We sell tools to plumbers and irrigation fitters, who cut plastic pipe on site with one hand while the other holds the pipe. We want our own one-handed PVC pipe cutter.

1. It cuts plastic pipe of 2 inch Schedule 40 size (60.3 mm outside, 3.9 mm wall) and smaller. Allow 2,000 N at the blade for the largest pipe.
2. The hand force stays under 300 N at the middle of the grip. A strong user may apply 350 N, and nothing may break.
3. The handles span at most 90 mm at mid-grip when the hand starts to push the blade.
4. A cut may take several squeezes, but no more than 20 from fully open. The user must be able to back out halfway.
5. The cut end is square within 2 mm across the pipe, so that it can be glued.
6. Closed, the tool fits a 300 mm tool pouch. It weighs no more than 700 g.
7. In the pouch it stays shut, with the blade's tip covered.
8. The user changes the blade on site without tools.
9. It lives on wet, dusty building sites.
10. We plan 200,000 a year at a works cost of about 7 US dollars. The maker is a hand-tool factory. It has no welding, its presses take steel strip up to 4 mm, and final assembly is by hand.

# The design

**What the pipe and the hand ask for**

1. **Turning moment.** The blade pierces the wall with a point 38.5 mm from its pivot. 2,000 N × 38.5 mm = 77 N m.

2. **Many small bites.** A plain shear loses at the brief's limits. In 300 mm, the hook takes about 87 mm ahead of the pivot and half a hand's width another 50 mm, which leaves an arm of about 163 mm. 77 N m / 0.163 m = 470 N, against 300 N allowed, and the handles would have to open as far as the blade. So a lever feeds the blade by a ratchet.

**Feeding the blade**

3. **Lever and crank.** The lever turns on a pin 64.5 mm from the pivot. A drive pawl sits on a second pin, 14.2 mm from the first. The pawl pushes at 44 to 51 mm from the blade's pivot, so it carries 1,500 to 1,750 N. At worst that is 1,750 N × 14 mm = 24.5 N m on the lever, or about 205 N at 119 mm, before friction.

4. **Tooth pitch.** The lever's stroke is 39.3°. The pawl beds after 13° and then turns the blade 7.6°. About 2° is lost as the blade settles back, so the pitch is 5.5° and 16 squeezes close the 90° swing. A shorter crank would ease the hand but use up the 20 squeezes: 90° / 20 = 4.5° is the least useful feed.

5. **Two pawls.** A holding pawl on the lever pin keeps the blade in place while the hand opens. Both are 3.5 mm steel C45, within the 4 mm strip limit, with 1 mm noses that bed in 1.1 mm gullets.

6. **Backing out.** Pulling the lever outward past its rest makes its floor lift the holding pawl, which lifts the drive pawl. A rib stops the lever at 17.5°. The lever spring's 2 mm leg lies along the lever's straight front edge and returns it from both sides.

**A carrier that lets the blade go**

7. **Sandwich.** A 3 mm ratchet plate lies between two 1.5 mm side plates, all C45. Three flush rivets join them, since there is no welding. The side plates turn on the pivot sleeve and guide the blade's heel.

8. **Blade change.** A blade on a screw would need a tool. This blade has an open hook that slips round the sleeve, and a sliding pin rests in a notch in its heel. Push the pin back 6.3 mm and the blade draws out. The price is a loaded hook root: about 600 MPa in a full cut and 1,180 MPa at 350 N on the lever, estimates still to be tested.

9. **Blade.** Tool steel O1, 2.9 mm thick and 57 HRC. It hardens in oil, which distorts a thin blade less than water. The bevels include 11°, honed to 24° at the edge so that it lasts.

**A frame that keeps the cut square**

10. **Material.** With 350 N on the lever, the pivot sees up to 7,500 N. Each cheek is 3.95 mm thick there: 3,750 / (7.84 × 3.95) = 121 MPa. That is too much for glass-filled nylon, but die-cast aluminium A380 carries it. One casting also gives the handle, hook, stops and bosses, which serves the cost.

11. **Guidance.** Two rails, 21 mm over both, support the pipe on either side of a 3.4 mm slot, which leaves the blade 0.25 mm a side. Cast faces need draft, so the faces beside the pivot are sawn 6.1 mm apart for the 6 mm carrier.

12. **Latch.** A nylon latch in the handle's tail hooks a pin in the lever. Shut, the blade's rounded tip lies about 1.6 mm inside a narrow slot in the hook.

**How each family is made**

- Body and lever: die cast, drilled, powder coated with the bores masked. They need draft, even walls and hollows that open toward their slides.
- Blade: blanked, hardened, then ground, so the edge is cut after the quench.
- Ratchet plate and pawls: fine-blanked, hardened and nickel plated. Tooth roots and tips are rounded.
- Side plates: punched in a progressive die, hardened and plated.
- Headed pins, release pin and sleeve: cold headed in 23MnB4, hardened and blackened. Rivets: soft C10C, so that they can be set.
- Springs: coiled from spring wire, stainless for the return and release springs. Latch: moulded in PA6-GF30.
- Bought: M5 × 6 low-head screw, E-clips, nylon spacers, slotted spring pins.

**Building it up by hand**

1. Press the anchor and blade stop pins into the body. Hook on the return spring.
2. Stack the side plates, ratchet plate, release pin and release spring. Set the rivets and drive in the spring post.
3. Hook the return spring to the post and slide the carrier in from below. Fit the sleeve and set the thread-locked screw until the side play is gone but the carrier still springs open.
4. Lay in the lever spring and press its seat pin.
5. Fit the drive pawl, its spring, spacer, pin and clip in the lever. Drive in the catch pin. Hold the other pawl set on a slave pin.
6. Push in the lever; the lever pin drives the slave pin out. Fit its clip.
7. Fit the latch and press its pin.
8. Grease the teeth, clip in the blade, make a trial cut and latch the tool.

**Check against the brief**

The changes asked for in points 3 and 9 are not in the model below, and hold up its release.

1. Pipe size: met. The mouth is 61 mm with the blade fully open. If the blade stops 2° short, the mouth is just under 60 mm and the largest pipe has to push the blade back. The shut edge passes the rails by 2 mm, or a little over 1 mm with all play taken up.
2. Hand force: 205 N before friction, or about 245 N with the crank that point 3 asks for; to be tested with friction. Strength at 350 N: to be tested, above all at the blade's hook, the release pin and the drive pawl.
3. Span: missed. It is about 101 mm when the drive pawl beds. It is about 88 mm once the blade has made up its 2° and the cut moves on. The drive pawl must bed 6° later, which at 119 mm takes off 12 mm, and the lever's rest must follow it in. With teeth 5° apart, a crank of 14.2 mm × (26.3° / 20.3°) × (5° + 2°) / 7.6° = about 17 mm then closes the blade in 18 squeezes, at 205 N × 17 / 14.2 = 245 N, which leaves 55 N for friction. The pawls, their springs, the back-out and the latched position have yet to be worked out for that crank.
4. Squeezes: met, 16, or 18 with the finer teeth of point 3. Backing out: the pawls clear at about 14.4° of the 17.5° available; to be tested with a blade pinched in pipe.
5. Square cut: to be tested.
6. Length and mass: met, 269 mm latched and 600 g. Standing open it is 295 mm long.
7. Shut and covered: met, but only the latch holds it. No tooth holds the last position, so an unlatched blade falls back a tooth.
8. Blade change: met, no tools.
9. Site use: not yet met, and to be tested. Most of the metal is coated, plated or blackened, but the blade is bare steel, which rusts in the wet: it needs a coating or a stainless grade before release. The return and release springs are stainless, since plain wire would rust. The lever spring and both pawl springs are still plain blackened wire; they must become stainless too, and their forces be worked out again. Stainless wire is about a tenth less stiff, so the return spring has 23 active coils: 24 would give about 32 N mm at full opening, less than the 34 N mm of weight with the tool upside down. With 23 it gives 0.54 N/mm × 5.1 mm × 13.9 mm = 38 N mm. With the blade shut it pulls 17.5 N, which bends its hooks to about 1,450 MPa, so their life is to be tested too.
10. Cost: not costed. Die casting, punched plates and standard pins serve it. The two side plates are handed, which adds a part number.

Other trade-offs:

- The return spring gives about 38 N mm at full opening, against 34 N mm of weight with the tool upside down. The blade may stop 2° short, and the pipe then pushes it back.
- Four pins sit in blind holes, so changing the latch means drilling out its pin.
- A lever that is let go carries an estimated 225 mJ, and freeing the holding pawl takes 255 mJ before friction. That margin needs a test.

design.py (build123d, millimetres) builds the pieces and their assembly, and ends with product, the parts list, where each made piece names the folder of its shop programs. Its other words: bodies: what moves as one, the first standing still; joins: how the copies of a body hold; joints: a tree, each at 0 in the pose drawn; after: joints that move first; holds_by: the pair that keeps a setting, or hand, or load; stops: copies that meet at the end of a range; followers: pushed along until they touch; springs: their two ends; order: each copy with the way it comes from, and how far; show: about six seconds of the product at work; stands: false if it is held, hung or bolted down; comes_out: pulls right out; yearly: how many are made in a year; spec: the ratings, loads, sizes and flows of such a product; aside: pushed off its place meanwhile.

FILE: design.py
"""Ratcheting cutter for plastic pipe up to 2 inch. Pieces lie in the XY plane, their near side toward +Z."""
from math import asin, atan2, cos, degrees, dist, hypot, radians, sin, sqrt, tan

from build123d import *


def polar(radius, angle, centre=(0, 0)):
    return centre[0] + radius * cos(radians(angle)), centre[1] + radius * sin(radians(angle))


def turned(point, angle, centre=(0, 0)):
    return polar(hypot(*point[:2]), degrees(atan2(point[1], point[0])) + angle, centre)


# Pins, measured from the blade's pivot
PIVOT_HEIGHT = 76
LEVER_PIN, CRANK, CATCH = (42.5, -48.5), (14, -2.5), (160.5, -10.5)  # crank and catch from the lever pin
PAWL_PIN, CATCH_PIN = turned(CRANK, 0, LEVER_PIN), turned(CATCH, 0, LEVER_PIN)
LATCH_PIN, ANCHOR_PIN, POST = (164, 59.5), (-21, -38.5), (0, -19)
PIVOT_D, PIN_D, SMALL_PIN_D, PLAY, END_PLAY = 8, 5, 3, 0.12, 0.45
TAP_DRILL = 4.2
POST_L, CATCH_PIN_L, BLIND_PIN_L, SEAT_PIN_L = 6, 16, 14, 22
BLIND_SKIN, BLIND_SET = 1.5, -0.6  # a pin at the top of its length's tolerance stays off its hole's floor
PIN_HEAD_D, PIN_HEAD_H, CLIP_GROOVE, CLIP_T, CLIP_D = 7, 1.5, 3.2, 0.6, 7  # DIN 6799 3.2
SCREW_D, SCREW_L, SCREW_HEAD_D, SCREW_HEAD_H = 5, 6, 9, 1.5  # M5 with an extra low head
SLEEVE_HEAD_D, SLEEVE_HEAD_H, SLEEVE_SLOT, SLEEVE_BORE_L, SLEEVE_THREAD_L = 10, 2.4, 1.2, 9.5, 7.5
SLEEVE_SHORT = 0.4  # so that the screw can take up the carrier's side play
SLEEVE_PLAY = 0.16  # in the side plates' punched and hardened holes

# Travel; the last stroke ends at SWING, and the carrier's own stop lies beyond it at SHUT
SWING, SHUT, STROKE, RELEASE, LATCHED, LATCH_SWING, RELEASE_SLIDE = 90, 91.5, 39.3, -17.5, 38.7, -62, 6.3
IDLE, SETTLE = 13, 2  # the lever's travel until the drive pawl bears, and the carrier's back onto the holding pawl
CUTTING_FORCE, HAND_FORCE = 2000, 350  # newtons at the blade's point and on the lever

# Carrier and blade, drawn open; outlines are corners (x, y, radius)
HEEL_ANGLE, HEEL, HEEL_LENGTH, HEEL_GAP, HOOK_LIP = 33, 16, 53.5, 0.05, 7


def heel(out, ahead, swing=0):
    """A place on the blade's heel: out from the pivot, and ahead toward the tip."""
    return turned((out, ahead), HEEL_ANGLE + swing)


RATCHET_T, SIDE_T, BLADE_T = 3, 1.5, 2.9
CARRIER, NOTCH = RATCHET_T / 2 + SIDE_T, 1 - HEEL
LEAD = [(41.2, 3, 1), (41.6, -6, 40), (38.4, NOTCH, 1), (20.4, NOTCH, 1), (20.4, 5.5, 2), (-13, 10.5, 6.5)]  # the side plates' front clears the body's pads
TEETH, PITCH, FIRST_TOOTH, TOOTH_LEAN, TAIL = 19, 5.5, -16, 0.5, -126
ROOT_R, TIP_R, GULLET_R, TOOTH_R = 52.5, 56.3, 1.1, 0.5
BLADE_STOP = turned((55, -PIN_D / 2 - 0.03), TAIL)  # the ratchet plate's tail rests on it when open
LUG_R, LUG_START, SIDE_R, SIDE_START, SIDE_END, EAR_R = 58, -9.7, 52.5, -112, 36, 3
LUG_RELIEF = 0.4  # the blade's heel bears inside the release spring's slot, and stays off the thin lug beyond it
EAR = [(1.8, -14.2, 1), (-3.3, -16.4, EAR_R), (-3.3, -20.8, EAR_R), (0, -23.8, 1.2)]  # round the spring post
RIVETS, RIVET_D, SINK_D = [(44.5, -13.5), (17, -17), (-3, -42)], 4, 5.8
RELEASE_OUT, RELEASE_AHEAD, SPRING_SEAT, RELEASE_D, RELEASE_L, COLLAR_D, COLLAR_L, SLOT_PLAY = 44, -13, -29.3, 4.5, 9, 6, 2.7, 0.1
SLOT_W, RELEASE_SLOT = RELEASE_D + SLOT_PLAY, (heel(RELEASE_OUT, RELEASE_AHEAD - SLOT_PLAY / 2), heel(RELEASE_OUT, RELEASE_AHEAD + SLOT_PLAY / 2 - RELEASE_SLIDE))
TIP, POINT, EDGE_END = (-47.9, 71.4), (-31.9, 21.5), heel(-4, PIVOT_D / 2)
TIP_ROUND, BLADE_BACK = 2, [(35, 42, 45), (-32, 83, 23)]
BEVELS, RICASSO = [(0.15, 5.5), (0.02, 12)], 4  # half thickness at the edge and angle, ground and then honed; left unground before the pivot's seat
TRAILING = [(-18, -42, 3), (6, -22, 2)]  # the ratchet plate's rear edge

# Lever, about its pin
LEVER_HALF, LEVER_BOSS, LEVER_BOSS_D, CHANNEL, CHANNEL_R, CHANNEL_PULL, CHANNEL_DRAFT = 8, 8.9, 9.5, 5.3, 1, 90, 0.8
FRONT, FRONT_ANGLE, NOSE, LOBE = 9, 63, -14.9, 11.9  # the straight edge on which the lever spring's leg lies


def front(along, out=0):
    """A place on the lever's front edge, measured from the pin's foot."""
    return turned((along, FRONT + out), FRONT_ANGLE)


LEVER_BACK = [(-13.4, -13, 0), (21.5, -13, 28), (63.5, 8.5, 55), (105, -2, 175), (157, -25.5, 5.5)]
LEVER_TOP = [(161, -21, 0), (166, -9.5, 1.2), (79, 29, 210), (13.5, 27.5, 31), (3.9, 18.6, 6), (*front(LOBE), 3), (*front(NOSE), 2)]
CHANNEL_OUTLINE = [(-0.5, -18, 2.5), (0, -10, 0.8), (21, -10, 25), (63, 11.6, 58), (106, 0.8, 178), (170, -28, 2.5), (174, 70, 2.5), (-24, 70, 2.5), (-20, -18, 2.5)]

# Pawls, drawn round circles (x, y, radius) from the nose; their angle at rest, and where their springs bear on them and on the lever's floor
PAWL_T, SPACER_BORE, SPACER_D, SPACER_L = 3.5, 5.2, 8, 3  # each runs between its spring's coil and an M5 spacer
DRIVE = dict(circles=[(27.5, 0, 1), (23.6, 4.8, -5), (12.5, 8.4, -8), (0, 0.3, 6.2), (0, -0.3, 6.2), (22, -3.4, 4)], angle=101, toe=(10, -7.3), seat=(4.5, -6.8), turns=3)
HOLD = dict(circles=[(18.5, 0, 1), (15, 3, -3), (0, 0, 6.4), (-11.5, 1, 1.5), (-8.3, -2.6, -2), (0, 0, 6.4), (9.8, -10.2, -7), (15.5, -2.8, 2)],
            angle=80.7, toe=(-8.5, 4.15), seat=(7, -9.55), turns=2)

# Springs
PAWL_COIL, TOE_R, TOE_END = dict(wire=0.7, r=3.2, low=-4.75, high=-2.2, preload=35), 1.4, 1.5
# The lever spring's long leg lies along the lever's front edge. Closing, the lobe lifts its tip 13 degrees against 2 N at the grip;
# pulled past its rest, the nose lifts it close to the coil against 9 N, so a lever that is let go does not free the pawls
LEVER_COIL, COIL_BACK, WORKING_LEG, FIXED_LEG = dict(wire=2, r=4.2, low=-6.6, high=6.6, preload=36, turns=6), 21, 33.5, 12
COIL_AT = turned(front(-COIL_BACK, LEVER_COIL["r"] + LEVER_COIL["wire"] / 2 - 0.15), 0, LEVER_PIN)
SEAT_PIN = polar(LEVER_COIL["r"] - (LEVER_COIL["wire"] + PIN_D) / 2 - 0.05, -90, COIL_AT)  # the legs draw the coil up against it
RETURN_SPRING, HOOK_R, HOOK_REACH = dict(wire=0.7, outer=6.3, active_coils=23, free_length=28.0), 2.1, 6.1
RELEASE_SPRING = dict(wire=0.35, outer=2.8, active_coils=14, free_length=15.7)

# Body; widths count from the middle plane
FACE, RAIL, CHEEK, DRAFT, RAIL_FADE, RAIL_FADE_FROM = 8.5, 10.5, 12.5, 1.5, 2.7, -8
BACK_R, LEVER_R, HEAD_R, EDGE_R, RAIL_R = 5.5, 4.5, 2.5, 1, 0.6
UNDERSIDE = [(-81.5, -17.3, 0), (-88.2, -24, 4), (-68.5, -67, 85), (-16, -77.3, 14), (-5, -67, 8), (39.5, -66.5, 6), (53, -55.5, 7),
             (35, -5.5, 9), (72.5, 24, 180), (118, 45, 155), (169, 54, 3)]
HANDLE_BACK = [(169, 65, 0), (166, 72, 7.5), (138.5, 70.5, 115), (51.5, 37.5, 45)]
HEAD = [(27, 58, 0), (2, 58, 3), (-15.5, 28, 0)]
THROAT = [(-3, -34, 33), (-60.5, -41, 20)]
CRADLE = [(-79.8, -15.5, 2.2), (-74.7, -24.7, 30), (-60, -38, 16), (-6.2, -29.4, 30.5), (-16.5, 27.5, 1.2)]
RAIL_BACK = [(-12, 29.5, 1.2), (0.5, -37, 35), (-61.5, -43.5, 22), (-75.5, -30, 40), (-83.5, -19.3, 1.2)]
RAMP_CENTRE, RAMP_FOOT, RAMP_TOP, RAMP_BLEND = (166, -160), 201, 190.5, 15
COUNTERBORE_D, COUNTERBORE_FLOOR, BLADE_SLOT = 11, 7, 3.4
CORE_PULL, CORE_DRAFT, GUIDE_DRAFT, CORE_R = -45, 0.7, 0.55, 1  # the hollow is drawn toward the lever


def behind(centre, corners):
    """Corners about a place in the hollow, measured against its slide's pull and across it."""
    return [(*turned(c, CORE_PULL + 180, centre), c[2]) for c in corners]


def on_lever(angle, corners):
    return [(*turned(c, angle, LEVER_PIN), c[2]) for c in corners]


HOLLOW, HUB_CAST, HOOK_GAP, TOP_GAP, LATCH_GAP, COIL_GAP, POCKET = 5.3, 2.3, 4, 3.4, 3.25, 7.75, 8.95
BOSS_GAP = RETURN_SPRING["outer"] / 2 + 0.1  # the return spring's first coil lies between the anchor's bosses
ANCHOR_BOSS_R, STOP_BOSS_R = 4.8, 8  # 1.6 diameters from each pressed pin's centre
HUB_GAP, HUB_SAW_AT, HUB_SAW_D = CARRIER + 0.05, (-17.5, 0), 50  # the hub's faces are cast full, and sawn to guide the side plates
PAD_ROOT, PAD_END = heel(22, NOTCH, SHUT), heel(50, NOTCH, SHUT)  # the face that stops the side plates when shut
HOLLOW_OUTLINE = [(-42, -67.5, 2), (-42, -80, 2), (-30, -97, 2), (200, -97, 2), (200, 39.7, 2), (162.5, 68.7, 5), (139, 67.3, 112), (51, 33.8, 48), (26.5, 54.5, 5),
                  (-9, 54.5, 2), (*PAD_END, 2), (*PAD_ROOT, 1.2), (-9, 23.5, 1.2), (6.8, 7, 8), (6.8, -6.5, 8), (-9.5, -14, 1.5), (-15, -27, 20), (-20.7, -31.5, 1.2),
                  (-13.5, -39.4, ANCHOR_BOSS_R), (-35.4, -53, STOP_BOSS_R), (-49.8, -39.8, 3), (-64.8, -42.2, 1.2)]
HUB_OUTLINE = [(-16, 25.5, 0), (-22, 20, 0), (-16, -10, 0), (2, -30, 0), (32, 0, 0), (0, 25.5, 0)]
PAD_OUTLINE = [(-10, 40, 0), (-20, 26, 0), (-14, 20, 0), (10, 20, 0), (-6, 44, 0)]  # guides the blade
BOSS_OUTLINE = [(-51.5, -40.5, 0), (-35, -60, 0), (-9, -40, 0), (-19.5, -31, 0), (-30, -36.3, 0)]  # between the bosses of blade stop and anchor
HOOK_OUTLINE = [(-135, 2, 0), (-80, -43.5, 0), (-76, -39.5, 0), (-54, -60.5, 60), (-39, -68, 0), (-57, -47, 0), (-80, -22.5, 1), (-72, -14, 0), (-112, 29, 0)]
GUARD_OUTLINE = [(-135, 2, 0), (-68.5, -56, 0), (-64.5, -52, 0), (-58, -55, 0), (-105, -5, 0)]  # a slot too narrow for a finger, round the shut blade's tip
TOP_OUTLINE = [(-3, 52, 0), (22, 52, 0), (22, 60, 0), (-8, 100, 0), (-58, 100, 0)]
LATCH_BOSS = [(168, 55.3, 3), (168, 72, 0), (144, 72, 0), (161.8, 55.3, 3)]
COIL_PAD = behind(COIL_AT, [(-20, -4.7, 0), (32, -6.3, 0), (32, 7.5, 0), (-20, 6, 0)])
POCKET_EDGE, POCKET_RAMP = 192.5, 198  # room for the lever between the lower cheeks
STROKE_STOP = on_lever(STROKE, [(34.5, 37.3, 0), (8.5, 22.3, 1)])  # a step that the lever's hump meets
LEG_RIB = behind(COIL_AT, [(32, 4.6, 0), (4, 5.4, 1), (4, 9, 1), (32, 10, 0)])  # seats the lever spring's fixed leg
RELEASE_RIB = [*on_lever(RELEASE, [(*front(-14.5, -0.15), 1), (*front(-7, -0.15), 1)]), (11, -26.5, 0), (5, -33, 0)]  # in the near cheek only, for the lever's nose
POCKET_OUTLINE = [(-25, -70, 0), (-8, -95, 0), (170, -95, 0), (60, 4, 0), *STROKE_STOP, (20, -11.5, 0), *LEG_RIB]
SLOT_OUTLINE = [(-90, -14, 0), (-63, -46, 0), (-15, -40, 0), (-5, -14, 0), (-20, -5, 0)]
BLIND_PINS = {SMALL_PIN_D: [(LATCH_PIN, FACE), (ANCHOR_PIN, FACE)], PIN_D: [(BLADE_STOP, FACE), (SEAT_PIN, CHEEK)]}  # drilled from the far side

# Latch, about its pin; a lip on its hook lies under the catch pin, and a square shoulder above
LATCH_HALF, LATCH_WEB, LATCH_RIB, LATCH_BORE = 3, 1, 3.6, SMALL_PIN_D - 0.1  # snug on its spring pin
LATCH_SLIT, LATCH_SLIT_END = 2, 3.5  # makes the eye a fork that springs on the pin
LATCH = [(-4.5, 3.4, 4), (-4.5, -5, 4), (8, -4.2, 10), (12.5, -2.6, 0.6), (14.8, 0.3, 0.6), (14.5, 3.2, 1.2), (20.35, 3.2, 1.4), (20.35, 0.75, 1.4), (19.1, 0.1, 0.25),
         (21, -1.4, 0.4), (22.8, -1.2, 0.5), (25, 6.4, 0.3)]
LATCH_TOP = [(5, 4.4, 0.4), (5, 3, 0.4), (24.7, 5.3, 0.4), (26.5, 7.1, 0.2)]
LATCH_POCKET = [(5, 0.4, 0.5), (5, -2.2, 0.5), (10.7, -1.1, 0.5), (12.5, 1.8, 0.4)]


def outline(corners):
    with BuildSketch(mode=Mode.PRIVATE) as sketch:
        with BuildLine():
            FilletPolyline([c[:2] for c in corners], radius=[c[2] for c in corners], close=True)
        make_face()
    return sketch.face()


def arc(radius, start, end, r=1.2):
    """Corners of an arc about the pivot, with rounded ends."""
    run, half = radians(2), radians(abs(end - start) / 2 - 2)
    return [(*polar(radius / cos(run), start), r), (*polar(radius / cos(half), (start + end) / 2), radius), (*polar(radius / cos(run), end), r)]


def leg_to(point, gap):
    """Heading and length of a line from the origin that passes a point at a gap."""
    far = hypot(*point)
    return degrees(atan2(point[1], point[0]) - asin(gap / far)), sqrt(far**2 - gap**2)


def belt(circles):
    """Corners of an outline that runs anticlockwise round circles; a negative radius is a hollow."""
    ways = [leg_to((b[0] - a[0], b[1] - a[1]), b[2] - a[2])[0] for a, b in zip(circles, circles[1:] + circles[:1])]
    halves = [((b - a + 180) % 360 - 180) / 2 for a, b in zip(ways[-1:] + ways, ways)]
    return [(*polar(r / cos(radians(half)), way - half - 90, (x, y)), abs(r)) for (x, y, r), way, half in zip(circles, ways, halves)]


def slab(corners, half):
    """Half of a drafted piece, from the parting plane up."""
    with BuildPart(mode=Mode.PRIVATE) as part:
        extrude(outline(corners), half, dir=(0, 0, 1))
        draft(part.faces().sort_by(Axis.Z)[1:-1], Plane.XY, DRAFT)
    return part.part


def core(corners, half, at, pull, radius=0, lean=CORE_DRAFT, keep=Keep.BOTTOM):
    """Half of a slide, which is so thick at one place and thickens toward its pull; or the top, which is a boss."""
    with BuildPart(mode=Mode.PRIVATE) as slide:
        extrude(outline(corners), CHEEK, dir=(0, 0, 1))
        split(bisect_by=Plane((*at, half), z_dir=(*polar(-tan(radians(lean)), pull), 1)), keep=keep)
        if radius:
            fillet(slide.faces().sort_by(Axis.Z)[-1].edges(), radius)
    return slide.part


def whole(half):
    return half + half.mirror(Plane.XY)


def rim(part, height):
    """The edges between a piece's drafted rim and its faces from that height up."""
    sides = [f for f in part.faces() if abs(f.normal_at().Z - sin(radians(DRAFT))) < 0.005]
    return ShapeList(e for f in sides for e in f.edges() if min(v.Z for v in e.vertices()) > height - 0.01)


def ring(profile):
    """A body of revolution about the centre of the cheek's ramp."""
    with BuildPart(mode=Mode.PRIVATE) as body:
        with BuildSketch(Plane.XZ):
            add(outline(profile))
        revolve()
    return Pos(RAMP_CENTRE) * body.part


def body_form():
    """The near half of the body's outside."""
    with BuildPart() as rail:
        add(slab((CRADLE + RAIL_BACK)[::-1], RAIL))
        split(bisect_by=Plane((0, RAIL_FADE_FROM, RAIL), z_dir=(0, tan(radians(RAIL_FADE)), 1)), keep=Keep.BOTTOM)
        fillet(rim(rail.part, FACE), RAIL_R)
    with BuildPart() as form:
        add(slab(UNDERSIDE + HANDLE_BACK + HEAD + THROAT, CHEEK))
        ramp = [(RAMP_TOP - 4.5, CHEEK, 0), (RAMP_TOP, CHEEK, RAMP_BLEND), (RAMP_FOOT, FACE, RAMP_BLEND), (2 * RAMP_FOOT, FACE, 0)]
        add(ring([*ramp, (ramp[-1][0], 2 * CHEEK, 0), (ramp[0][0], 2 * CHEEK, 0)]), mode=Mode.SUBTRACT)
        for run, radius in ((HANDLE_BACK, BACK_R), (HEAD, HEAD_R), (UNDERSIDE, EDGE_R)):
            fillet(rim(form.part, FACE).sort_by_distance(run[1][:2])[0], radius)
        add(rail.part)
        with BuildSketch(Plane.XY.offset(COUNTERBORE_FLOOR)):
            Circle(COUNTERBORE_D / 2)
        extrude(amount=CHEEK - COUNTERBORE_FLOOR, taper=-3, mode=Mode.SUBTRACT)
    return form.part


def body_hollows():
    """The hollow that opens toward the lever, and those in hook and head."""
    rise, back = tan(radians(CORE_DRAFT)), CORE_PULL + 180
    pocket = ring([(60, 0, 0), (POCKET_RAMP, 0, 0), (POCKET_RAMP, HOLLOW, 0), (POCKET_EDGE, POCKET, 2), (60, POCKET + rise * (POCKET_EDGE - 60), 0)])
    pocket &= Solid.extrude(outline(POCKET_OUTLINE), (0, 0, CHEEK))
    pocket -= core(COIL_PAD, COIL_GAP, COIL_AT, CORE_PULL, keep=Keep.TOP)
    guides = [core(corners, half, corners[0][:2], CORE_PULL, lean=GUIDE_DRAFT) for corners, half in ((HUB_OUTLINE, HUB_CAST), (PAD_OUTLINE, BLADE_SLOT / 2), (BOSS_OUTLINE, BOSS_GAP))]
    main = core(HOLLOW_OUTLINE, HOLLOW, (0, 0), CORE_PULL, CORE_R) + guides - core(LATCH_BOSS, LATCH_GAP, LATCH_PIN, CORE_PULL, keep=Keep.TOP)
    main = (main + (pocket - Solid.extrude(outline(RELEASE_RIB), (0, 0, CHEEK)))) + (main + pocket).mirror(Plane.XY)
    hook = core(HOOK_OUTLINE, HOOK_GAP, CRADLE[2][:2], back) + core(GUARD_OUTLINE, BLADE_SLOT / 2, GUARD_OUTLINE[3][:2], back, CORE_R / 2)
    return main, whole(hook), whole(core(TOP_OUTLINE, TOP_GAP, TOP_OUTLINE[1][:2], back))


def make_body():
    with BuildPart() as body:
        add(whole(body_form()))
        add(body_hollows(), mode=Mode.SUBTRACT)
        extrude(outline(SLOT_OUTLINE), BLADE_SLOT / 2, both=True, mode=Mode.SUBTRACT)
        with Locations(HUB_SAW_AT):
            Cylinder(HUB_SAW_D / 2, 2 * HUB_GAP, mode=Mode.SUBTRACT)
        Hole(PIVOT_D / 2)
        with Locations(LEVER_PIN):
            Hole(PIN_D / 2)
        for diameter, pins in BLIND_PINS.items():
            with Locations([(*place, half - BLIND_SKIN) for place, half in pins]):
                Cylinder(diameter / 2, 2 * CHEEK, align=(Align.CENTER, Align.CENTER, Align.MAX), mode=Mode.SUBTRACT)
    return body.part


def lever_form():
    """The near half of the lever's outside."""
    with BuildPart() as form:
        add(slab(LEVER_BACK + LEVER_TOP, LEVER_HALF))
        fillet(rim(form.part, LEVER_HALF).sort_by_distance(LEVER_BACK[1][:2])[0], LEVER_R)
        fillet(rim(form.part, LEVER_HALF), RAIL_R)
        with BuildSketch(Plane.XY.offset(LEVER_HALF)), Locations((0, 0), CRANK):
            Circle(LEVER_BOSS_D / 2)
        extrude(amount=LEVER_BOSS - LEVER_HALF, taper=15)
    return form.part


def lever_hollow():
    return whole(core(CHANNEL_OUTLINE, CHANNEL, (0, 0), CHANNEL_PULL, CHANNEL_R, CHANNEL_DRAFT))


def make_lever():
    with BuildPart() as lever:
        add(whole(lever_form()))
        add(lever_hollow(), mode=Mode.SUBTRACT)
        with Locations((0, 0), CRANK):
            Hole(PIN_D / 2)
        with Locations(CATCH):
            Hole(SMALL_PIN_D / 2)
    return lever.part


def bevel(start, end, land, angle):
    """What the wheel takes off above one straight edge of the blade."""
    along = (Vector(end) - Vector(start)).normalized()
    width = (BLADE_T - land) / tan(radians(angle))
    side = Plane(Vector(start) - along * 8, x_dir=(-along.Y, along.X), z_dir=along)
    section = outline([(-0.1, land - 0.1 * tan(radians(angle)), 0), (width, BLADE_T, 0), (-0.1, BLADE_T, 0)])
    return Solid.extrude(side * section, along * (dist(start, end) + 8 + (-RICASSO if end == EDGE_END else 20)))


def blade_outline():
    """The hook's lip reaches past the pivot, so that it lies on the ratchet plate and the blade cannot tip forward."""
    seat, notch = PIVOT_D / 2, (COLLAR_D + SLOT_PLAY) / 2
    hook = [(seat, seat, seat - 0.02), (seat, -seat, seat - 0.02), (-HOOK_LIP, -seat, 2), (-HOOK_LIP, -HEEL, 1)]
    flank = [(-HEEL, 0.6), (RELEASE_AHEAD + notch, notch - 0.1)]
    back = [(RELEASE_OUT - notch, *c) for c in flank] + [(RELEASE_OUT + notch, *c) for c in flank[::-1]] + [(HEEL_LENGTH, -HEEL, 1.5)]
    return [(*TIP, TIP_ROUND), (*POINT, 1.5), (*EDGE_END, 0.8), *[(*heel(*c[:2]), c[2]) for c in hook + back], *BLADE_BACK]

def make_blade():
    with BuildPart() as blade:
        extrude(outline(blade_outline()), BLADE_T / 2, dir=(0, 0, 1))
        for edge in ((TIP, POINT), (POINT, EDGE_END)):
            add([bevel(*edge, land, angle) for land, angle in BEVELS], mode=Mode.SUBTRACT)
        mirror(about=Plane.XY)
    return blade.part

def ratchet_outline():
    faces = [FIRST_TOOTH - PITCH * k for k in range(TEETH)]
    teeth = [c for a in faces for c in ((*polar(TIP_R, a + TOOTH_LEAN), TOOTH_R), (*polar(ROOT_R, a), GULLET_R))]
    tail = [(*polar(TIP_R, TAIL), TOOTH_R), (*polar(ROOT_R - 1.5, TAIL), 1.5)]
    back, wide, narrow, deep = -HEEL - HEEL_GAP, COLLAR_D / 2 + 0.2, RELEASE_SPRING["outer"] / 2 + 0.3, RELEASE_AHEAD - RELEASE_SLIDE
    flank = [(wide, deep - 1.7, 1), (narrow, deep - 3.4, 1), (narrow, SPRING_SEAT, 0.3)]
    inner, outer = [(wide, back, 0.6), *flank], [*flank[::-1], (wide, back - LUG_RELIEF, 0.6)]
    slot = [(*heel(RELEASE_OUT - w, ahead), r) for w, ahead, r in inner] + [(*heel(RELEASE_OUT + w, ahead), r) for w, ahead, r in outer]
    lug = arc(LUG_R, HEEL_ANGLE + degrees(asin((back - LUG_RELIEF) / LUG_R)), LUG_START)
    return [*teeth, *tail, *TRAILING, (*heel(-HOOK_LIP, back), 0.8), *slot, *lug, (*polar(SIDE_R, LUG_START - 1), 1.2)]


def make_ratchet_plate():
    with BuildPart() as plate:
        extrude(outline(ratchet_outline()), RATCHET_T / 2, both=True)
        with Locations(*RIVETS):
            Hole(RIVET_D / 2)
    return plate.part


def side_outline():
    return [*arc(LUG_R, LUG_START, SIDE_END), *[(*heel(out, ahead), r) for out, ahead, r in LEAD], *EAR, *arc(SIDE_R, SIDE_START, LUG_START - 1)]


def make_side_plate(side):
    """Side is 1 for the near plate and -1 for the far one: the countersinks face outward."""
    with BuildPart() as plate:
        extrude(outline(side_outline()), SIDE_T, dir=(0, 0, side))
        Hole(PIVOT_D / 2)
        with Locations(POST):
            Hole(SMALL_PIN_D / 2)
        with Locations(*[Location((*place, side * SIDE_T), (90 - 90 * side, 0, 0)) for place in RIVETS]):
            CounterSinkHole(RIVET_D / 2, SINK_D / 2, counter_sink_angle=90)
        with BuildSketch():
            SlotArc(Edge.make_line(*RELEASE_SLOT), SLOT_W)
        extrude(amount=SIDE_T, both=True, mode=Mode.SUBTRACT)
    return plate.part


def make_pawl(pawl):
    """Its round nose beds in the gullet of a tooth, in line with its pin."""
    with BuildPart() as part:
        extrude(outline(belt(pawl["circles"])), PAWL_T / 2, both=True)
        Hole(PIN_D / 2)
    return part.part


def wound(coil, turns, first, second):
    """A torsion spring that winds clockwise from its first leg to its second; each leg is (heading, length)."""
    return dict(coil, heading=first[0], first=first[1], second=second[1], angle=360 * turns + (first[0] + 180 - second[0]) % 360)


DRIVE_SPRING, HOLD_SPRING = (wound(PAWL_COIL, p["turns"], leg_to(p["seat"], -PAWL_COIL["r"]), leg_to(turned(p["toe"], p["angle"]), PAWL_COIL["r"])) for p in (DRIVE, HOLD))
LEVER_SPRING = wound(LEVER_COIL, LEVER_COIL["turns"], (FRONT_ANGLE, WORKING_LEG), (CORE_PULL + 180, FIXED_LEG))


def spring_path(spring):
    """The coil, and the tips of the two legs that leave its ends."""
    heading, angle, height = spring["heading"], spring["angle"], spring["high"] - spring["low"]
    helix = Rot(Z=heading - 90) * Edge.make_helix(height * 360 / angle, height, spring["r"], (0, 0, spring["low"]), lefthand=True)
    return helix, helix @ 0 + polar(spring["first"], heading), helix @ 1 + polar(spring["second"], heading + 180 - angle)


def make_torsion_spring(spring, toe=False):
    """A pawl's spring lies beside it, and its toe is bent across the pawl's back."""
    helix, first, second = spring_path(spring)
    with BuildPart() as part:
        with BuildSketch(Plane(helix @ 0, z_dir=helix % 0)):
            Circle(spring["wire"] / 2)
        sweep(path=helix, is_frenet=True)
        start, end = part.faces().filter_by(GeomType.PLANE).sort_by(Axis.Z)
        sweep(start, Edge.make_line(helix @ 0, first))
        with BuildLine() as leg:
            FilletPolyline(helix @ 1, second, (second.X, second.Y, TOE_END), radius=TOE_R) if toe else Line(helix @ 1, second)
        sweep(end, leg.line)
    return part.part


def make_coil_spring(spring, length):
    with BuildPart() as tube:
        with BuildSketch():
            Circle(spring["outer"] / 2)
            Circle(spring["outer"] / 2 - spring["wire"], mode=Mode.SUBTRACT)
        extrude(amount=length)
    return tube.part


def make_return_spring():
    """Its coils as a tube, and a reduced hook at each end."""
    wire, r = RETURN_SPRING["wire"], (RETURN_SPRING["outer"] - RETURN_SPRING["wire"]) / 2
    with BuildPart() as spring:
        with BuildLine(Plane.XZ) as hook:
            loop = CenterArc((0, HOOK_R + wire / 2), HOOK_R, 25, -195)
            Line(loop @ 1, (-r, HOOK_REACH + wire / 2))
        with BuildSketch(Plane(hook.wire() @ 0, z_dir=hook.wire() % 0)):
            Circle(wire / 2)
        sweep(transition=Transition.ROUND)
        mirror(about=Plane.XY.offset(RETURN_LENGTH / 2))
        add(Pos(Z=HOOK_REACH) * make_coil_spring(RETURN_SPRING, RETURN_LENGTH - 2 * HOOK_REACH))
    return spring.part


def spun(profile):
    with BuildPart() as part:
        with BuildSketch(Plane.XZ):
            Polygon(*profile, align=None)
        revolve()
    return part.part


def pin_profile(half, groove=True):
    """A headed pin that spans so much to each side, with the clip's groove behind."""
    r, head, near, far = (PIN_D - PLAY) / 2, PIN_HEAD_D / 2, -2 * half - END_PLAY, -2 * half - END_PLAY - 0.05 - CLIP_T
    neck = [(r, near), (CLIP_GROOVE / 2, near), (CLIP_GROOVE / 2, far), (r, far)] if groove else []
    return [(0, PIN_HEAD_H), (head - 0.3, PIN_HEAD_H), (head, PIN_HEAD_H - 0.3), (head, 0), (r, 0), *neck, (r, far - 1), (r - 0.4, far - 1.4), (0, far - 1.4)]


def make_pin(half):
    return spun(pin_profile(half))


def rivet_head(shank=RIVET_D - 0.04):
    r = shank / 2
    return [(0, CARRIER), (SINK_D / 2, CARRIER), (r, CARRIER - SINK_D / 2 + r)]


def make_rivet():
    return spun(rivet_head() + [(r, -z) for r, z in rivet_head()[::-1]])


def release_profile():
    """The collar lies in the blade's notch, shut in by the side plates; the ends run in their slots and stand out for finger and thumb."""
    half = [(COLLAR_D / 2, COLLAR_L / 2), (RELEASE_D / 2, COLLAR_L / 2), (RELEASE_D / 2, RELEASE_L / 2 - 0.3), (RELEASE_D / 2 - 0.3, RELEASE_L / 2), (0, RELEASE_L / 2)]
    return half[::-1] + [(r, -z) for r, z in half]


def make_release_pin():
    return spun(release_profile())


def make_spacer():
    return spun([(SPACER_BORE / 2, 0), (SPACER_D / 2, 0), (SPACER_D / 2, SPACER_L), (SPACER_BORE / 2, SPACER_L)])


def sleeve_profile():
    r, head, end = (PIVOT_D - SLEEVE_PLAY) / 2, SLEEVE_HEAD_D / 2, 2 * COUNTERBORE_FLOOR - SLEEVE_SHORT
    return [(0, -SLEEVE_HEAD_H), (head - 0.5, -SLEEVE_HEAD_H), (head, 0.5 - SLEEVE_HEAD_H), (head, 0), (r, 0), (r, end - 0.3), (r - 0.3, end), (0, end)]


def make_sleeve():
    end = sleeve_profile()[-1][1]
    with BuildPart() as sleeve:
        add(spun(sleeve_profile()))
        with Locations((0, 0, -SLEEVE_HEAD_H)):
            Box(2 * SLEEVE_HEAD_D, SLEEVE_SLOT, 2 * SLEEVE_SLOT, mode=Mode.SUBTRACT)
        bore, floor = TAP_DRILL / 2, end - SLEEVE_BORE_L
        add(spun([(0, end), (SCREW_D / 2, end), (SCREW_D / 2, end - SLEEVE_THREAD_L), (bore, end - SLEEVE_THREAD_L), (bore, floor), (0, floor - bore / tan(radians(59)))]), mode=Mode.SUBTRACT)
    return sleeve.part


def make_screw():
    r, head = SCREW_D / 2, SCREW_HEAD_D / 2
    with BuildPart() as screw:
        add(spun([(0, SCREW_HEAD_H), (head, SCREW_HEAD_H), (head, 0), (r, 0), (r, 0.6 - SCREW_L), (r - 0.6, -SCREW_L), (0, -SCREW_L)]))
        fillet(screw.edges().sort_by(Axis.Z)[-1], 0.9)
        for angle in (0, 90):
            with BuildSketch(Plane.XZ.rotated((0, 0, angle))):
                Polygon((-2.4, SCREW_HEAD_H), (-0.8, -1), (0.8, -1), (2.4, SCREW_HEAD_H), align=None)
            extrude(amount=0.5, both=True, mode=Mode.SUBTRACT)
    return screw.part


def make_clip():
    with BuildPart() as clip:
        with BuildSketch():
            Circle(CLIP_D / 2)
            Circle(CLIP_GROOVE / 2, mode=Mode.SUBTRACT)
            Polygon((0, 1.2), (0, -1.2), (CLIP_D, -1.9), (CLIP_D, 1.9), align=None, mode=Mode.SUBTRACT)
        extrude(amount=CLIP_T)
    return clip.part


def make_spring_pin(diameter, length):
    """ISO 8752, fitted."""
    with BuildPart() as pin:
        Cylinder(diameter / 2, length)
        chamfer(pin.edges().filter_by(GeomType.CIRCLE), 0.2 * diameter, 0.1 * diameter)
        Hole(0.3 * diameter)
        Box(0.12 * diameter, diameter, length, align=(Align.CENTER, Align.MAX, Align.CENTER), mode=Mode.SUBTRACT)
    return pin.part


def make_latch():
    with BuildPart() as latch:
        add(slab(LATCH, LATCH_HALF))
        add(slab(LATCH_TOP, LATCH_RIB))
        extrude(Pos(Z=LATCH_HALF) * outline(LATCH_POCKET), LATCH_HALF - LATCH_WEB, dir=(0, 0, -1), taper=2, mode=Mode.SUBTRACT)
        mirror(about=Plane.XY)
        Hole(LATCH_BORE / 2)
        with BuildSketch():
            SlotCenterPoint((LATCH[0][0], 0), (LATCH_SLIT_END - LATCH_SLIT / 2, 0), LATCH_SLIT)
        extrude(amount=LATCH_HALF, both=True, mode=Mode.SUBTRACT)
    return latch.part


UPRIGHT = Pos(Z=PIVOT_HEIGHT) * Rot(X=90)
RETURN_LENGTH = dist(POST, ANCHOR_PIN) + SMALL_PIN_D + 2 * RETURN_SPRING["wire"]
RETURN_ANGLE = degrees(atan2(POST[1] - ANCHOR_PIN[1], POST[0] - ANCHOR_PIN[0]))
RETURN_START = polar(-SMALL_PIN_D / 2 - RETURN_SPRING["wire"], RETURN_ANGLE, ANCHOR_PIN)
RELEASE_LENGTH = RELEASE_AHEAD - COLLAR_D / 2 - SPRING_SEAT


def at(point=(0, 0), z=0, angle=0):
    return UPRIGHT * Pos(*point, z) * Rot(Z=angle)


def world(point, z=0):
    return list(at(point, z).position)


if __name__ == "__main__":
    rivet, clip, blind_pin = make_rivet(), make_clip(), make_spring_pin(SMALL_PIN_D, BLIND_PIN_L)
    assembly = Compound(children=[
        at() * make_body(),  # Body-1
        at(LEVER_PIN) * make_lever(),  # Lever-1
        at() * make_blade(),  # Blade-1
        at() * make_ratchet_plate(),  # Ratchet plate-1
        at(z=RATCHET_T / 2) * make_side_plate(1),  # Near side plate-1
        at(z=-RATCHET_T / 2) * make_side_plate(-1),  # Far side plate-1
        *[at(place) * rivet for place in RIVETS],  # Carrier rivet
        at(heel(RELEASE_OUT, RELEASE_AHEAD)) * make_release_pin(),  # Release pin-1
        at(heel(RELEASE_OUT, SPRING_SEAT), 0, HEEL_ANGLE) * Rot(X=-90) * make_coil_spring(RELEASE_SPRING, RELEASE_LENGTH),  # Release spring-1
        at(POST, 0, 45) * make_spring_pin(SMALL_PIN_D, POST_L),  # Spring post-1
        at(RETURN_START, 0, RETURN_ANGLE) * Rot(Y=90) * Rot(Z=90) * make_return_spring(),  # Return spring-1
        at(z=-COUNTERBORE_FLOOR) * make_sleeve(),  # Pivot sleeve-1
        at(z=COUNTERBORE_FLOOR) * make_screw(),  # Pivot screw, thread lock-1
        at(PAWL_PIN, 0, DRIVE["angle"]) * make_pawl(DRIVE),  # Drive pawl-1
        at(LEVER_PIN, 0, HOLD["angle"]) * make_pawl(HOLD),  # Holding pawl-1
        at(PAWL_PIN) * make_torsion_spring(DRIVE_SPRING, toe=True),  # Drive pawl spring-1
        at(LEVER_PIN) * make_torsion_spring(HOLD_SPRING, toe=True),  # Holding pawl spring-1
        *[at(place, PAWL_T / 2 + 0.15) * make_spacer() for place in (LEVER_PIN, PAWL_PIN)],  # Spacer
        at(COIL_AT) * make_torsion_spring(LEVER_SPRING),  # Lever spring-1
        at(LEVER_PIN, CHEEK) * make_pin(CHEEK),  # Lever pin-1
        at(PAWL_PIN, LEVER_BOSS) * make_pin(LEVER_BOSS),  # Pawl pin-1
        *[at(place, -half - END_PLAY - 0.02 - CLIP_T) * clip for place, half in ((LEVER_PIN, CHEEK), (PAWL_PIN, LEVER_BOSS))],  # E-clip
        at(LATCH_PIN) * make_latch(),  # Latch-1
        at(LATCH_PIN, BLIND_SET) * blind_pin,  # Latch pin-1
        at(ANCHOR_PIN, BLIND_SET) * blind_pin,  # Anchor pin-1
        at(CATCH_PIN) * make_spring_pin(SMALL_PIN_D, CATCH_PIN_L),  # Catch pin-1
        at(BLADE_STOP, BLIND_SET, TAIL) * make_spring_pin(PIN_D, BLIND_PIN_L),  # Blade stop pin-1
        at(SEAT_PIN, BLIND_SET, 180) * make_spring_pin(PIN_D, SEAT_PIN_L),  # Spring seat pin-1
    ])

AXIS, NEAR, FAR, BELOW = [0, -1, 0], [0, -1, 0], [0, 1, 0], [1, 0, -1]


def way(angle):
    return [cos(radians(angle)), 0, sin(radians(angle))]


def made(folder, material, finish, **more):
    return {"folder": folder, "material": material, "finish": finish, **more}


def spring_pin(diameter, length):
    return {"bought": f"slotted spring pin ISO 8752 {diameter} x {length}", "material": "spring steel", "finish": "blackened steel", "grams": round(0.0038 * diameter**2 * length, 2)}


def hinge(name, on, place, ends, **more):
    return {"name": name, "type": "hinge", "on": on, "moves": name, "at": world(place), "axis": AXIS, "range": ends, **more}


def legs(copy, spring, place, *bodies):
    tips = [[body, list((at(place) * Pos(tip)).position)] for body, tip in zip(bodies, spring_path(spring)[1:])]
    return {"copy": copy, "from": tips[0], "to": tips[1]}


def move(seconds, **joints):
    return {"move": joints, "seconds": seconds}


def squeeze(angle):
    """One stroke, in which the drive pawl leaves the carrier a tooth further on."""
    return [move(0.04, lever=IDLE), move(0.13, lever=STROKE, carrier=angle + SETTLE), move(0.03, lever=STROKE - 8, carrier=angle), move(0.06, lever=0)]


product = {
    "name": "Ratcheting plastic pipe cutter",
    "yearly": 200000,
    "stands": False,
    "pieces": {
        "Body": made("body", "aluminium A380", "#2b2b29 paint"),
        "Lever": made("lever", "aluminium A380", "#2b2b29 paint"),
        "Blade": made("blade", "tool steel O1", "polished steel"),
        "Ratchet plate": made("ratchet_plate", "steel C45", "nickel"),
        "Near side plate": made("near_side_plate", "steel C45", "nickel"),
        "Far side plate": made("far_side_plate", "steel C45", "nickel"),
        "Carrier rivet": made("carrier_rivet", "cold-heading steel C10C", "nickel", set=True),
        "Release pin": made("release_pin", "bolt steel 23MnB4", "blackened steel"),
        "Release spring": made("release_spring", "stainless spring steel 1.4310", "spring steel"),
        "Return spring": made("return_spring", "stainless spring steel 1.4310", "spring steel"),
        "Pivot sleeve": made("pivot_sleeve", "bolt steel 23MnB4", "blackened steel"),
        "Drive pawl": made("drive_pawl", "steel C45", "nickel"),
        "Holding pawl": made("holding_pawl", "steel C45", "nickel"),
        "Drive pawl spring": made("drive_pawl_spring", "spring steel", "blackened steel", flexible=True),
        "Holding pawl spring": made("holding_pawl_spring", "spring steel", "blackened steel", flexible=True),
        "Lever spring": made("lever_spring", "spring steel", "blackened steel", flexible=True),
        "Lever pin": made("lever_pin", "bolt steel 23MnB4", "blackened steel"),
        "Pawl pin": made("pawl_pin", "bolt steel 23MnB4", "blackened steel"),
        "Latch": made("latch", "PA6-GF30", "#2e2e31 plastic"),
        "Pivot screw, thread lock": {"bought": "extra low head screw M5x6, cross recess", "material": "steel", "finish": "blackened steel", "grams": 1.5,
                                     "threads": [{"male": True, "d": SCREW_D, "pitch": 0.8, "from": [0, 0, 0], "to": [0, 0, -SCREW_L]}]},
        "E-clip": {"bought": "DIN6799 3.2", "finish": "blackened steel"},
        "Spacer": {"bought": f"nylon spacer {SPACER_BORE} x {SPACER_D} x {SPACER_L}", "material": "PA6", "finish": "black plastic", "grams": 0.1},
        "Spring post": spring_pin(SMALL_PIN_D, POST_L),
        "Latch pin": spring_pin(SMALL_PIN_D, BLIND_PIN_L),
        "Anchor pin": spring_pin(SMALL_PIN_D, BLIND_PIN_L),
        "Catch pin": spring_pin(SMALL_PIN_D, CATCH_PIN_L),
        "Blade stop pin": spring_pin(PIN_D, BLIND_PIN_L),
        "Spring seat pin": spring_pin(PIN_D, SEAT_PIN_L),
    },
    "bodies": {
        "frame": ["Body-1"],
        "carrier": ["Ratchet plate-1", "Near side plate-1", "Far side plate-1", "Carrier rivet-1", "Carrier rivet-2", "Carrier rivet-3", "Spring post-1", "Release spring-1"],
        "blade": ["Blade-1"],
        "release": ["Release pin-1"],
        "lever": ["Lever-1", "Pawl pin-1", "E-clip-2", "Catch pin-1", "Drive pawl spring-1", "Holding pawl spring-1"],
        "drive pawl": ["Drive pawl-1", "Spacer-2"],
        "holding pawl": ["Holding pawl-1", "Spacer-1"],
        "latch": ["Latch-1"],
    },
    "joins": [
        *[[f"Carrier rivet-{k}", plate, "stake"] for k in (1, 2, 3) for plate in ("Near side plate-1", "Far side plate-1")],
        ["Spring post-1", "Near side plate-1", "press"], ["Spring post-1", "Far side plate-1", "press"], ["Catch pin-1", "Lever-1", "press"],
        *[[pin, "Body-1", "press"] for pin in ("Latch pin-1", "Anchor pin-1", "Blade stop pin-1", "Spring seat pin-1")],
        ["E-clip-1", "Lever pin-1", "snap"], ["E-clip-2", "Pawl pin-1", "snap"],
    ],
    "joints": [
        hinge("lever", "frame", LEVER_PIN, [RELEASE, STROKE], holds_by="hand"),
        hinge("carrier", "frame", (0, 0), [0, SHUT], holds_by=["Holding pawl-1", "Ratchet plate-1"]),  # driven one way by the drive pawl, not coupled
        hinge("drive pawl", "lever", PAWL_PIN, [-50, 14.5]),  # its working travel: a finger can lift it further
        hinge("holding pawl", "frame", LEVER_PIN, [-12, 0.5]),
        hinge("latch", "frame", LATCH_PIN, [LATCH_SWING, 0], after={"lever": STROKE}, holds_by=["Latch pin-1", "Latch-1"]),
        {"name": "release", "type": "slide", "on": "carrier", "moves": "release", "at": world(heel(RELEASE_OUT, RELEASE_AHEAD)), "axis": way(HEEL_ANGLE - 90), "range": [0, RELEASE_SLIDE], "after": {"carrier": SWING}},
        {"name": "blade", "type": "slide", "on": "carrier", "moves": "blade", "at": world((0, 0)), "axis": way(HEEL_ANGLE), "range": [0, 65], "comes_out": True,
         "after": {"carrier": SWING, "release": RELEASE_SLIDE}, "holds_by": ["Release pin-1", "Blade-1"]},
    ],
    "stops": [
        {"joint": "lever", "at": STROKE, "between": ["Lever-1", "Body-1"]},
        {"joint": "lever", "at": RELEASE, "between": ["Lever-1", "Body-1"]},
        {"joint": "carrier", "at": 0, "between": ["Ratchet plate-1", "Blade stop pin-1"]},
        {"joint": "carrier", "at": SHUT, "between": ["Near side plate-1", "Body-1"]},
        {"joint": "latch", "at": 0, "between": ["Latch-1", "Body-1"]},
        {"joint": "latch", "at": LATCH_SWING, "between": ["Latch-1", "Catch pin-1"]},
        {"joint": "release", "at": 0, "between": ["Release pin-1", "Near side plate-1"]},
        {"joint": "release", "at": RELEASE_SLIDE, "between": ["Release pin-1", "Near side plate-1"]},
        {"joint": "blade", "at": 0, "between": ["Blade-1", "Pivot sleeve-1"]},
    ],
    "followers": [
        {"joint": "holding pawl", "between": ["Holding pawl-1", "Ratchet plate-1", "Lever-1"], "toward": 1},
        {"joint": "drive pawl", "between": ["Drive pawl-1", "Ratchet plate-1", "Holding pawl-1"], "toward": 1},
    ],

    "springs": [
        {"copy": "Return spring-1", "from": ["frame", world(RETURN_START)], "to": ["carrier", world(polar(RETURN_LENGTH, RETURN_ANGLE, RETURN_START))]},
        {"copy": "Release spring-1", "from": ["carrier", world(heel(RELEASE_OUT, SPRING_SEAT))], "to": ["release", world(heel(RELEASE_OUT, SPRING_SEAT + RELEASE_LENGTH))]},
        legs("Drive pawl spring-1", DRIVE_SPRING, PAWL_PIN, "lever", "drive pawl"),
        legs("Holding pawl spring-1", HOLD_SPRING, LEVER_PIN, "lever", "holding pawl"),
        legs("Lever spring-1", LEVER_SPRING, COIL_AT, "lever", "frame"),  # its leg slides on the lever, and returns it to 0 from both sides
    ],

    "order": [
        {"put": ["Body-1"]},
        {"put": ["Anchor pin-1", "Blade stop pin-1"], "from": FAR, "travel": 30},
        {"put": ["Return spring-1"], "from": BELOW, "travel": 50},  # its other hook takes the post while the carrier is still outside
        {"group": "carrier", "steps": [
            {"put": ["Far side plate-1"]},
            {"put": ["Ratchet plate-1"], "from": NEAR, "travel": 10},
            {"put": ["Release pin-1"], "from": NEAR, "travel": 10},
            {"put": ["Release spring-1"], "from": NEAR, "travel": 10},
            {"put": ["Near side plate-1"], "from": NEAR, "travel": 10},
            {"put": ["Carrier rivet-1", "Carrier rivet-2", "Carrier rivet-3", "Spring post-1"], "from": NEAR, "travel": 15},
            # The works clip the blade in last, with the carrier shut
            {"put": ["Blade-1"], "from": way(HEEL_ANGLE), "travel": 110, "aside": {"Release pin-1": [RELEASE_SLIDE * k for k in way(HEEL_ANGLE - 90)]}},
        ]},
        {"put": ["@carrier"], "from": BELOW, "travel": 170},
        {"put": ["Pivot sleeve-1"], "from": FAR, "travel": 25},
        {"put": ["Pivot screw, thread lock-1"], "from": NEAR, "travel": 15},
        {"put": ["Lever spring-1"], "from": BELOW, "travel": 55},
        {"put": ["Spring seat pin-1"], "from": FAR, "travel": 30},
        {"group": "lever", "steps": [
            {"put": ["Lever-1"]},
            {"put": ["Drive pawl spring-1"], "from": [0, 0, 1], "travel": 45},
            {"put": ["Drive pawl-1"], "from": way(100), "travel": 45},
            {"put": ["Spacer-2"], "from": way(100), "travel": 45},
            {"put": ["Pawl pin-1", "Catch pin-1"], "from": NEAR, "travel": 25},
            {"put": ["E-clip-2"], "from": [-1, 0, 0], "travel": 8},
            {"put": ["Holding pawl spring-1"], "from": way(150), "travel": 40},
            {"put": ["Holding pawl-1"], "from": way(120), "travel": 45},
            {"put": ["Spacer-1"], "from": way(120), "travel": 45},  # a slave pin, as long as the lever is wide, holds all three until the lever pin drives it out
        ]},
        {"put": ["@lever"], "from": BELOW, "travel": 50},
        {"put": ["Lever pin-1"], "from": NEAR, "travel": 30},
        {"put": ["E-clip-1"], "from": [-1, 0, 0], "travel": 8},
        {"put": ["Latch-1"], "from": BELOW, "travel": 25},
        {"put": ["Latch pin-1"], "from": FAR, "travel": 20},
    ],
    "show": [
        *[step for tooth in range(1, int(SWING / PITCH)) for step in squeeze(tooth * PITCH)],
        move(0.05, lever=IDLE), move(0.3, lever=STROKE, carrier=SWING),
        move(0.4, latch=LATCH_SWING), move(0.2, lever=LATCHED), move(0.2, lever=STROKE), move(0.4, latch=0),
        move(0.2, lever=IDLE, carrier=SWING - PITCH - SETTLE), move(0.3, lever=RELEASE), move(0.3, carrier=0), move(0.2, lever=0),
    ],
    "spec": {
        "size": [295, None, 155], "grams": 600,
        "work": [{"drive": "lever", "by": "hand", "out": "carrier", "travel": PITCH, "newtons": CUTTING_FORCE * hypot(*POINT)}],  # through the drive pawl, a tooth a stroke; N mm
        "loads": [{"joint": "lever", "newtons": HAND_FORCE}],
    },
}
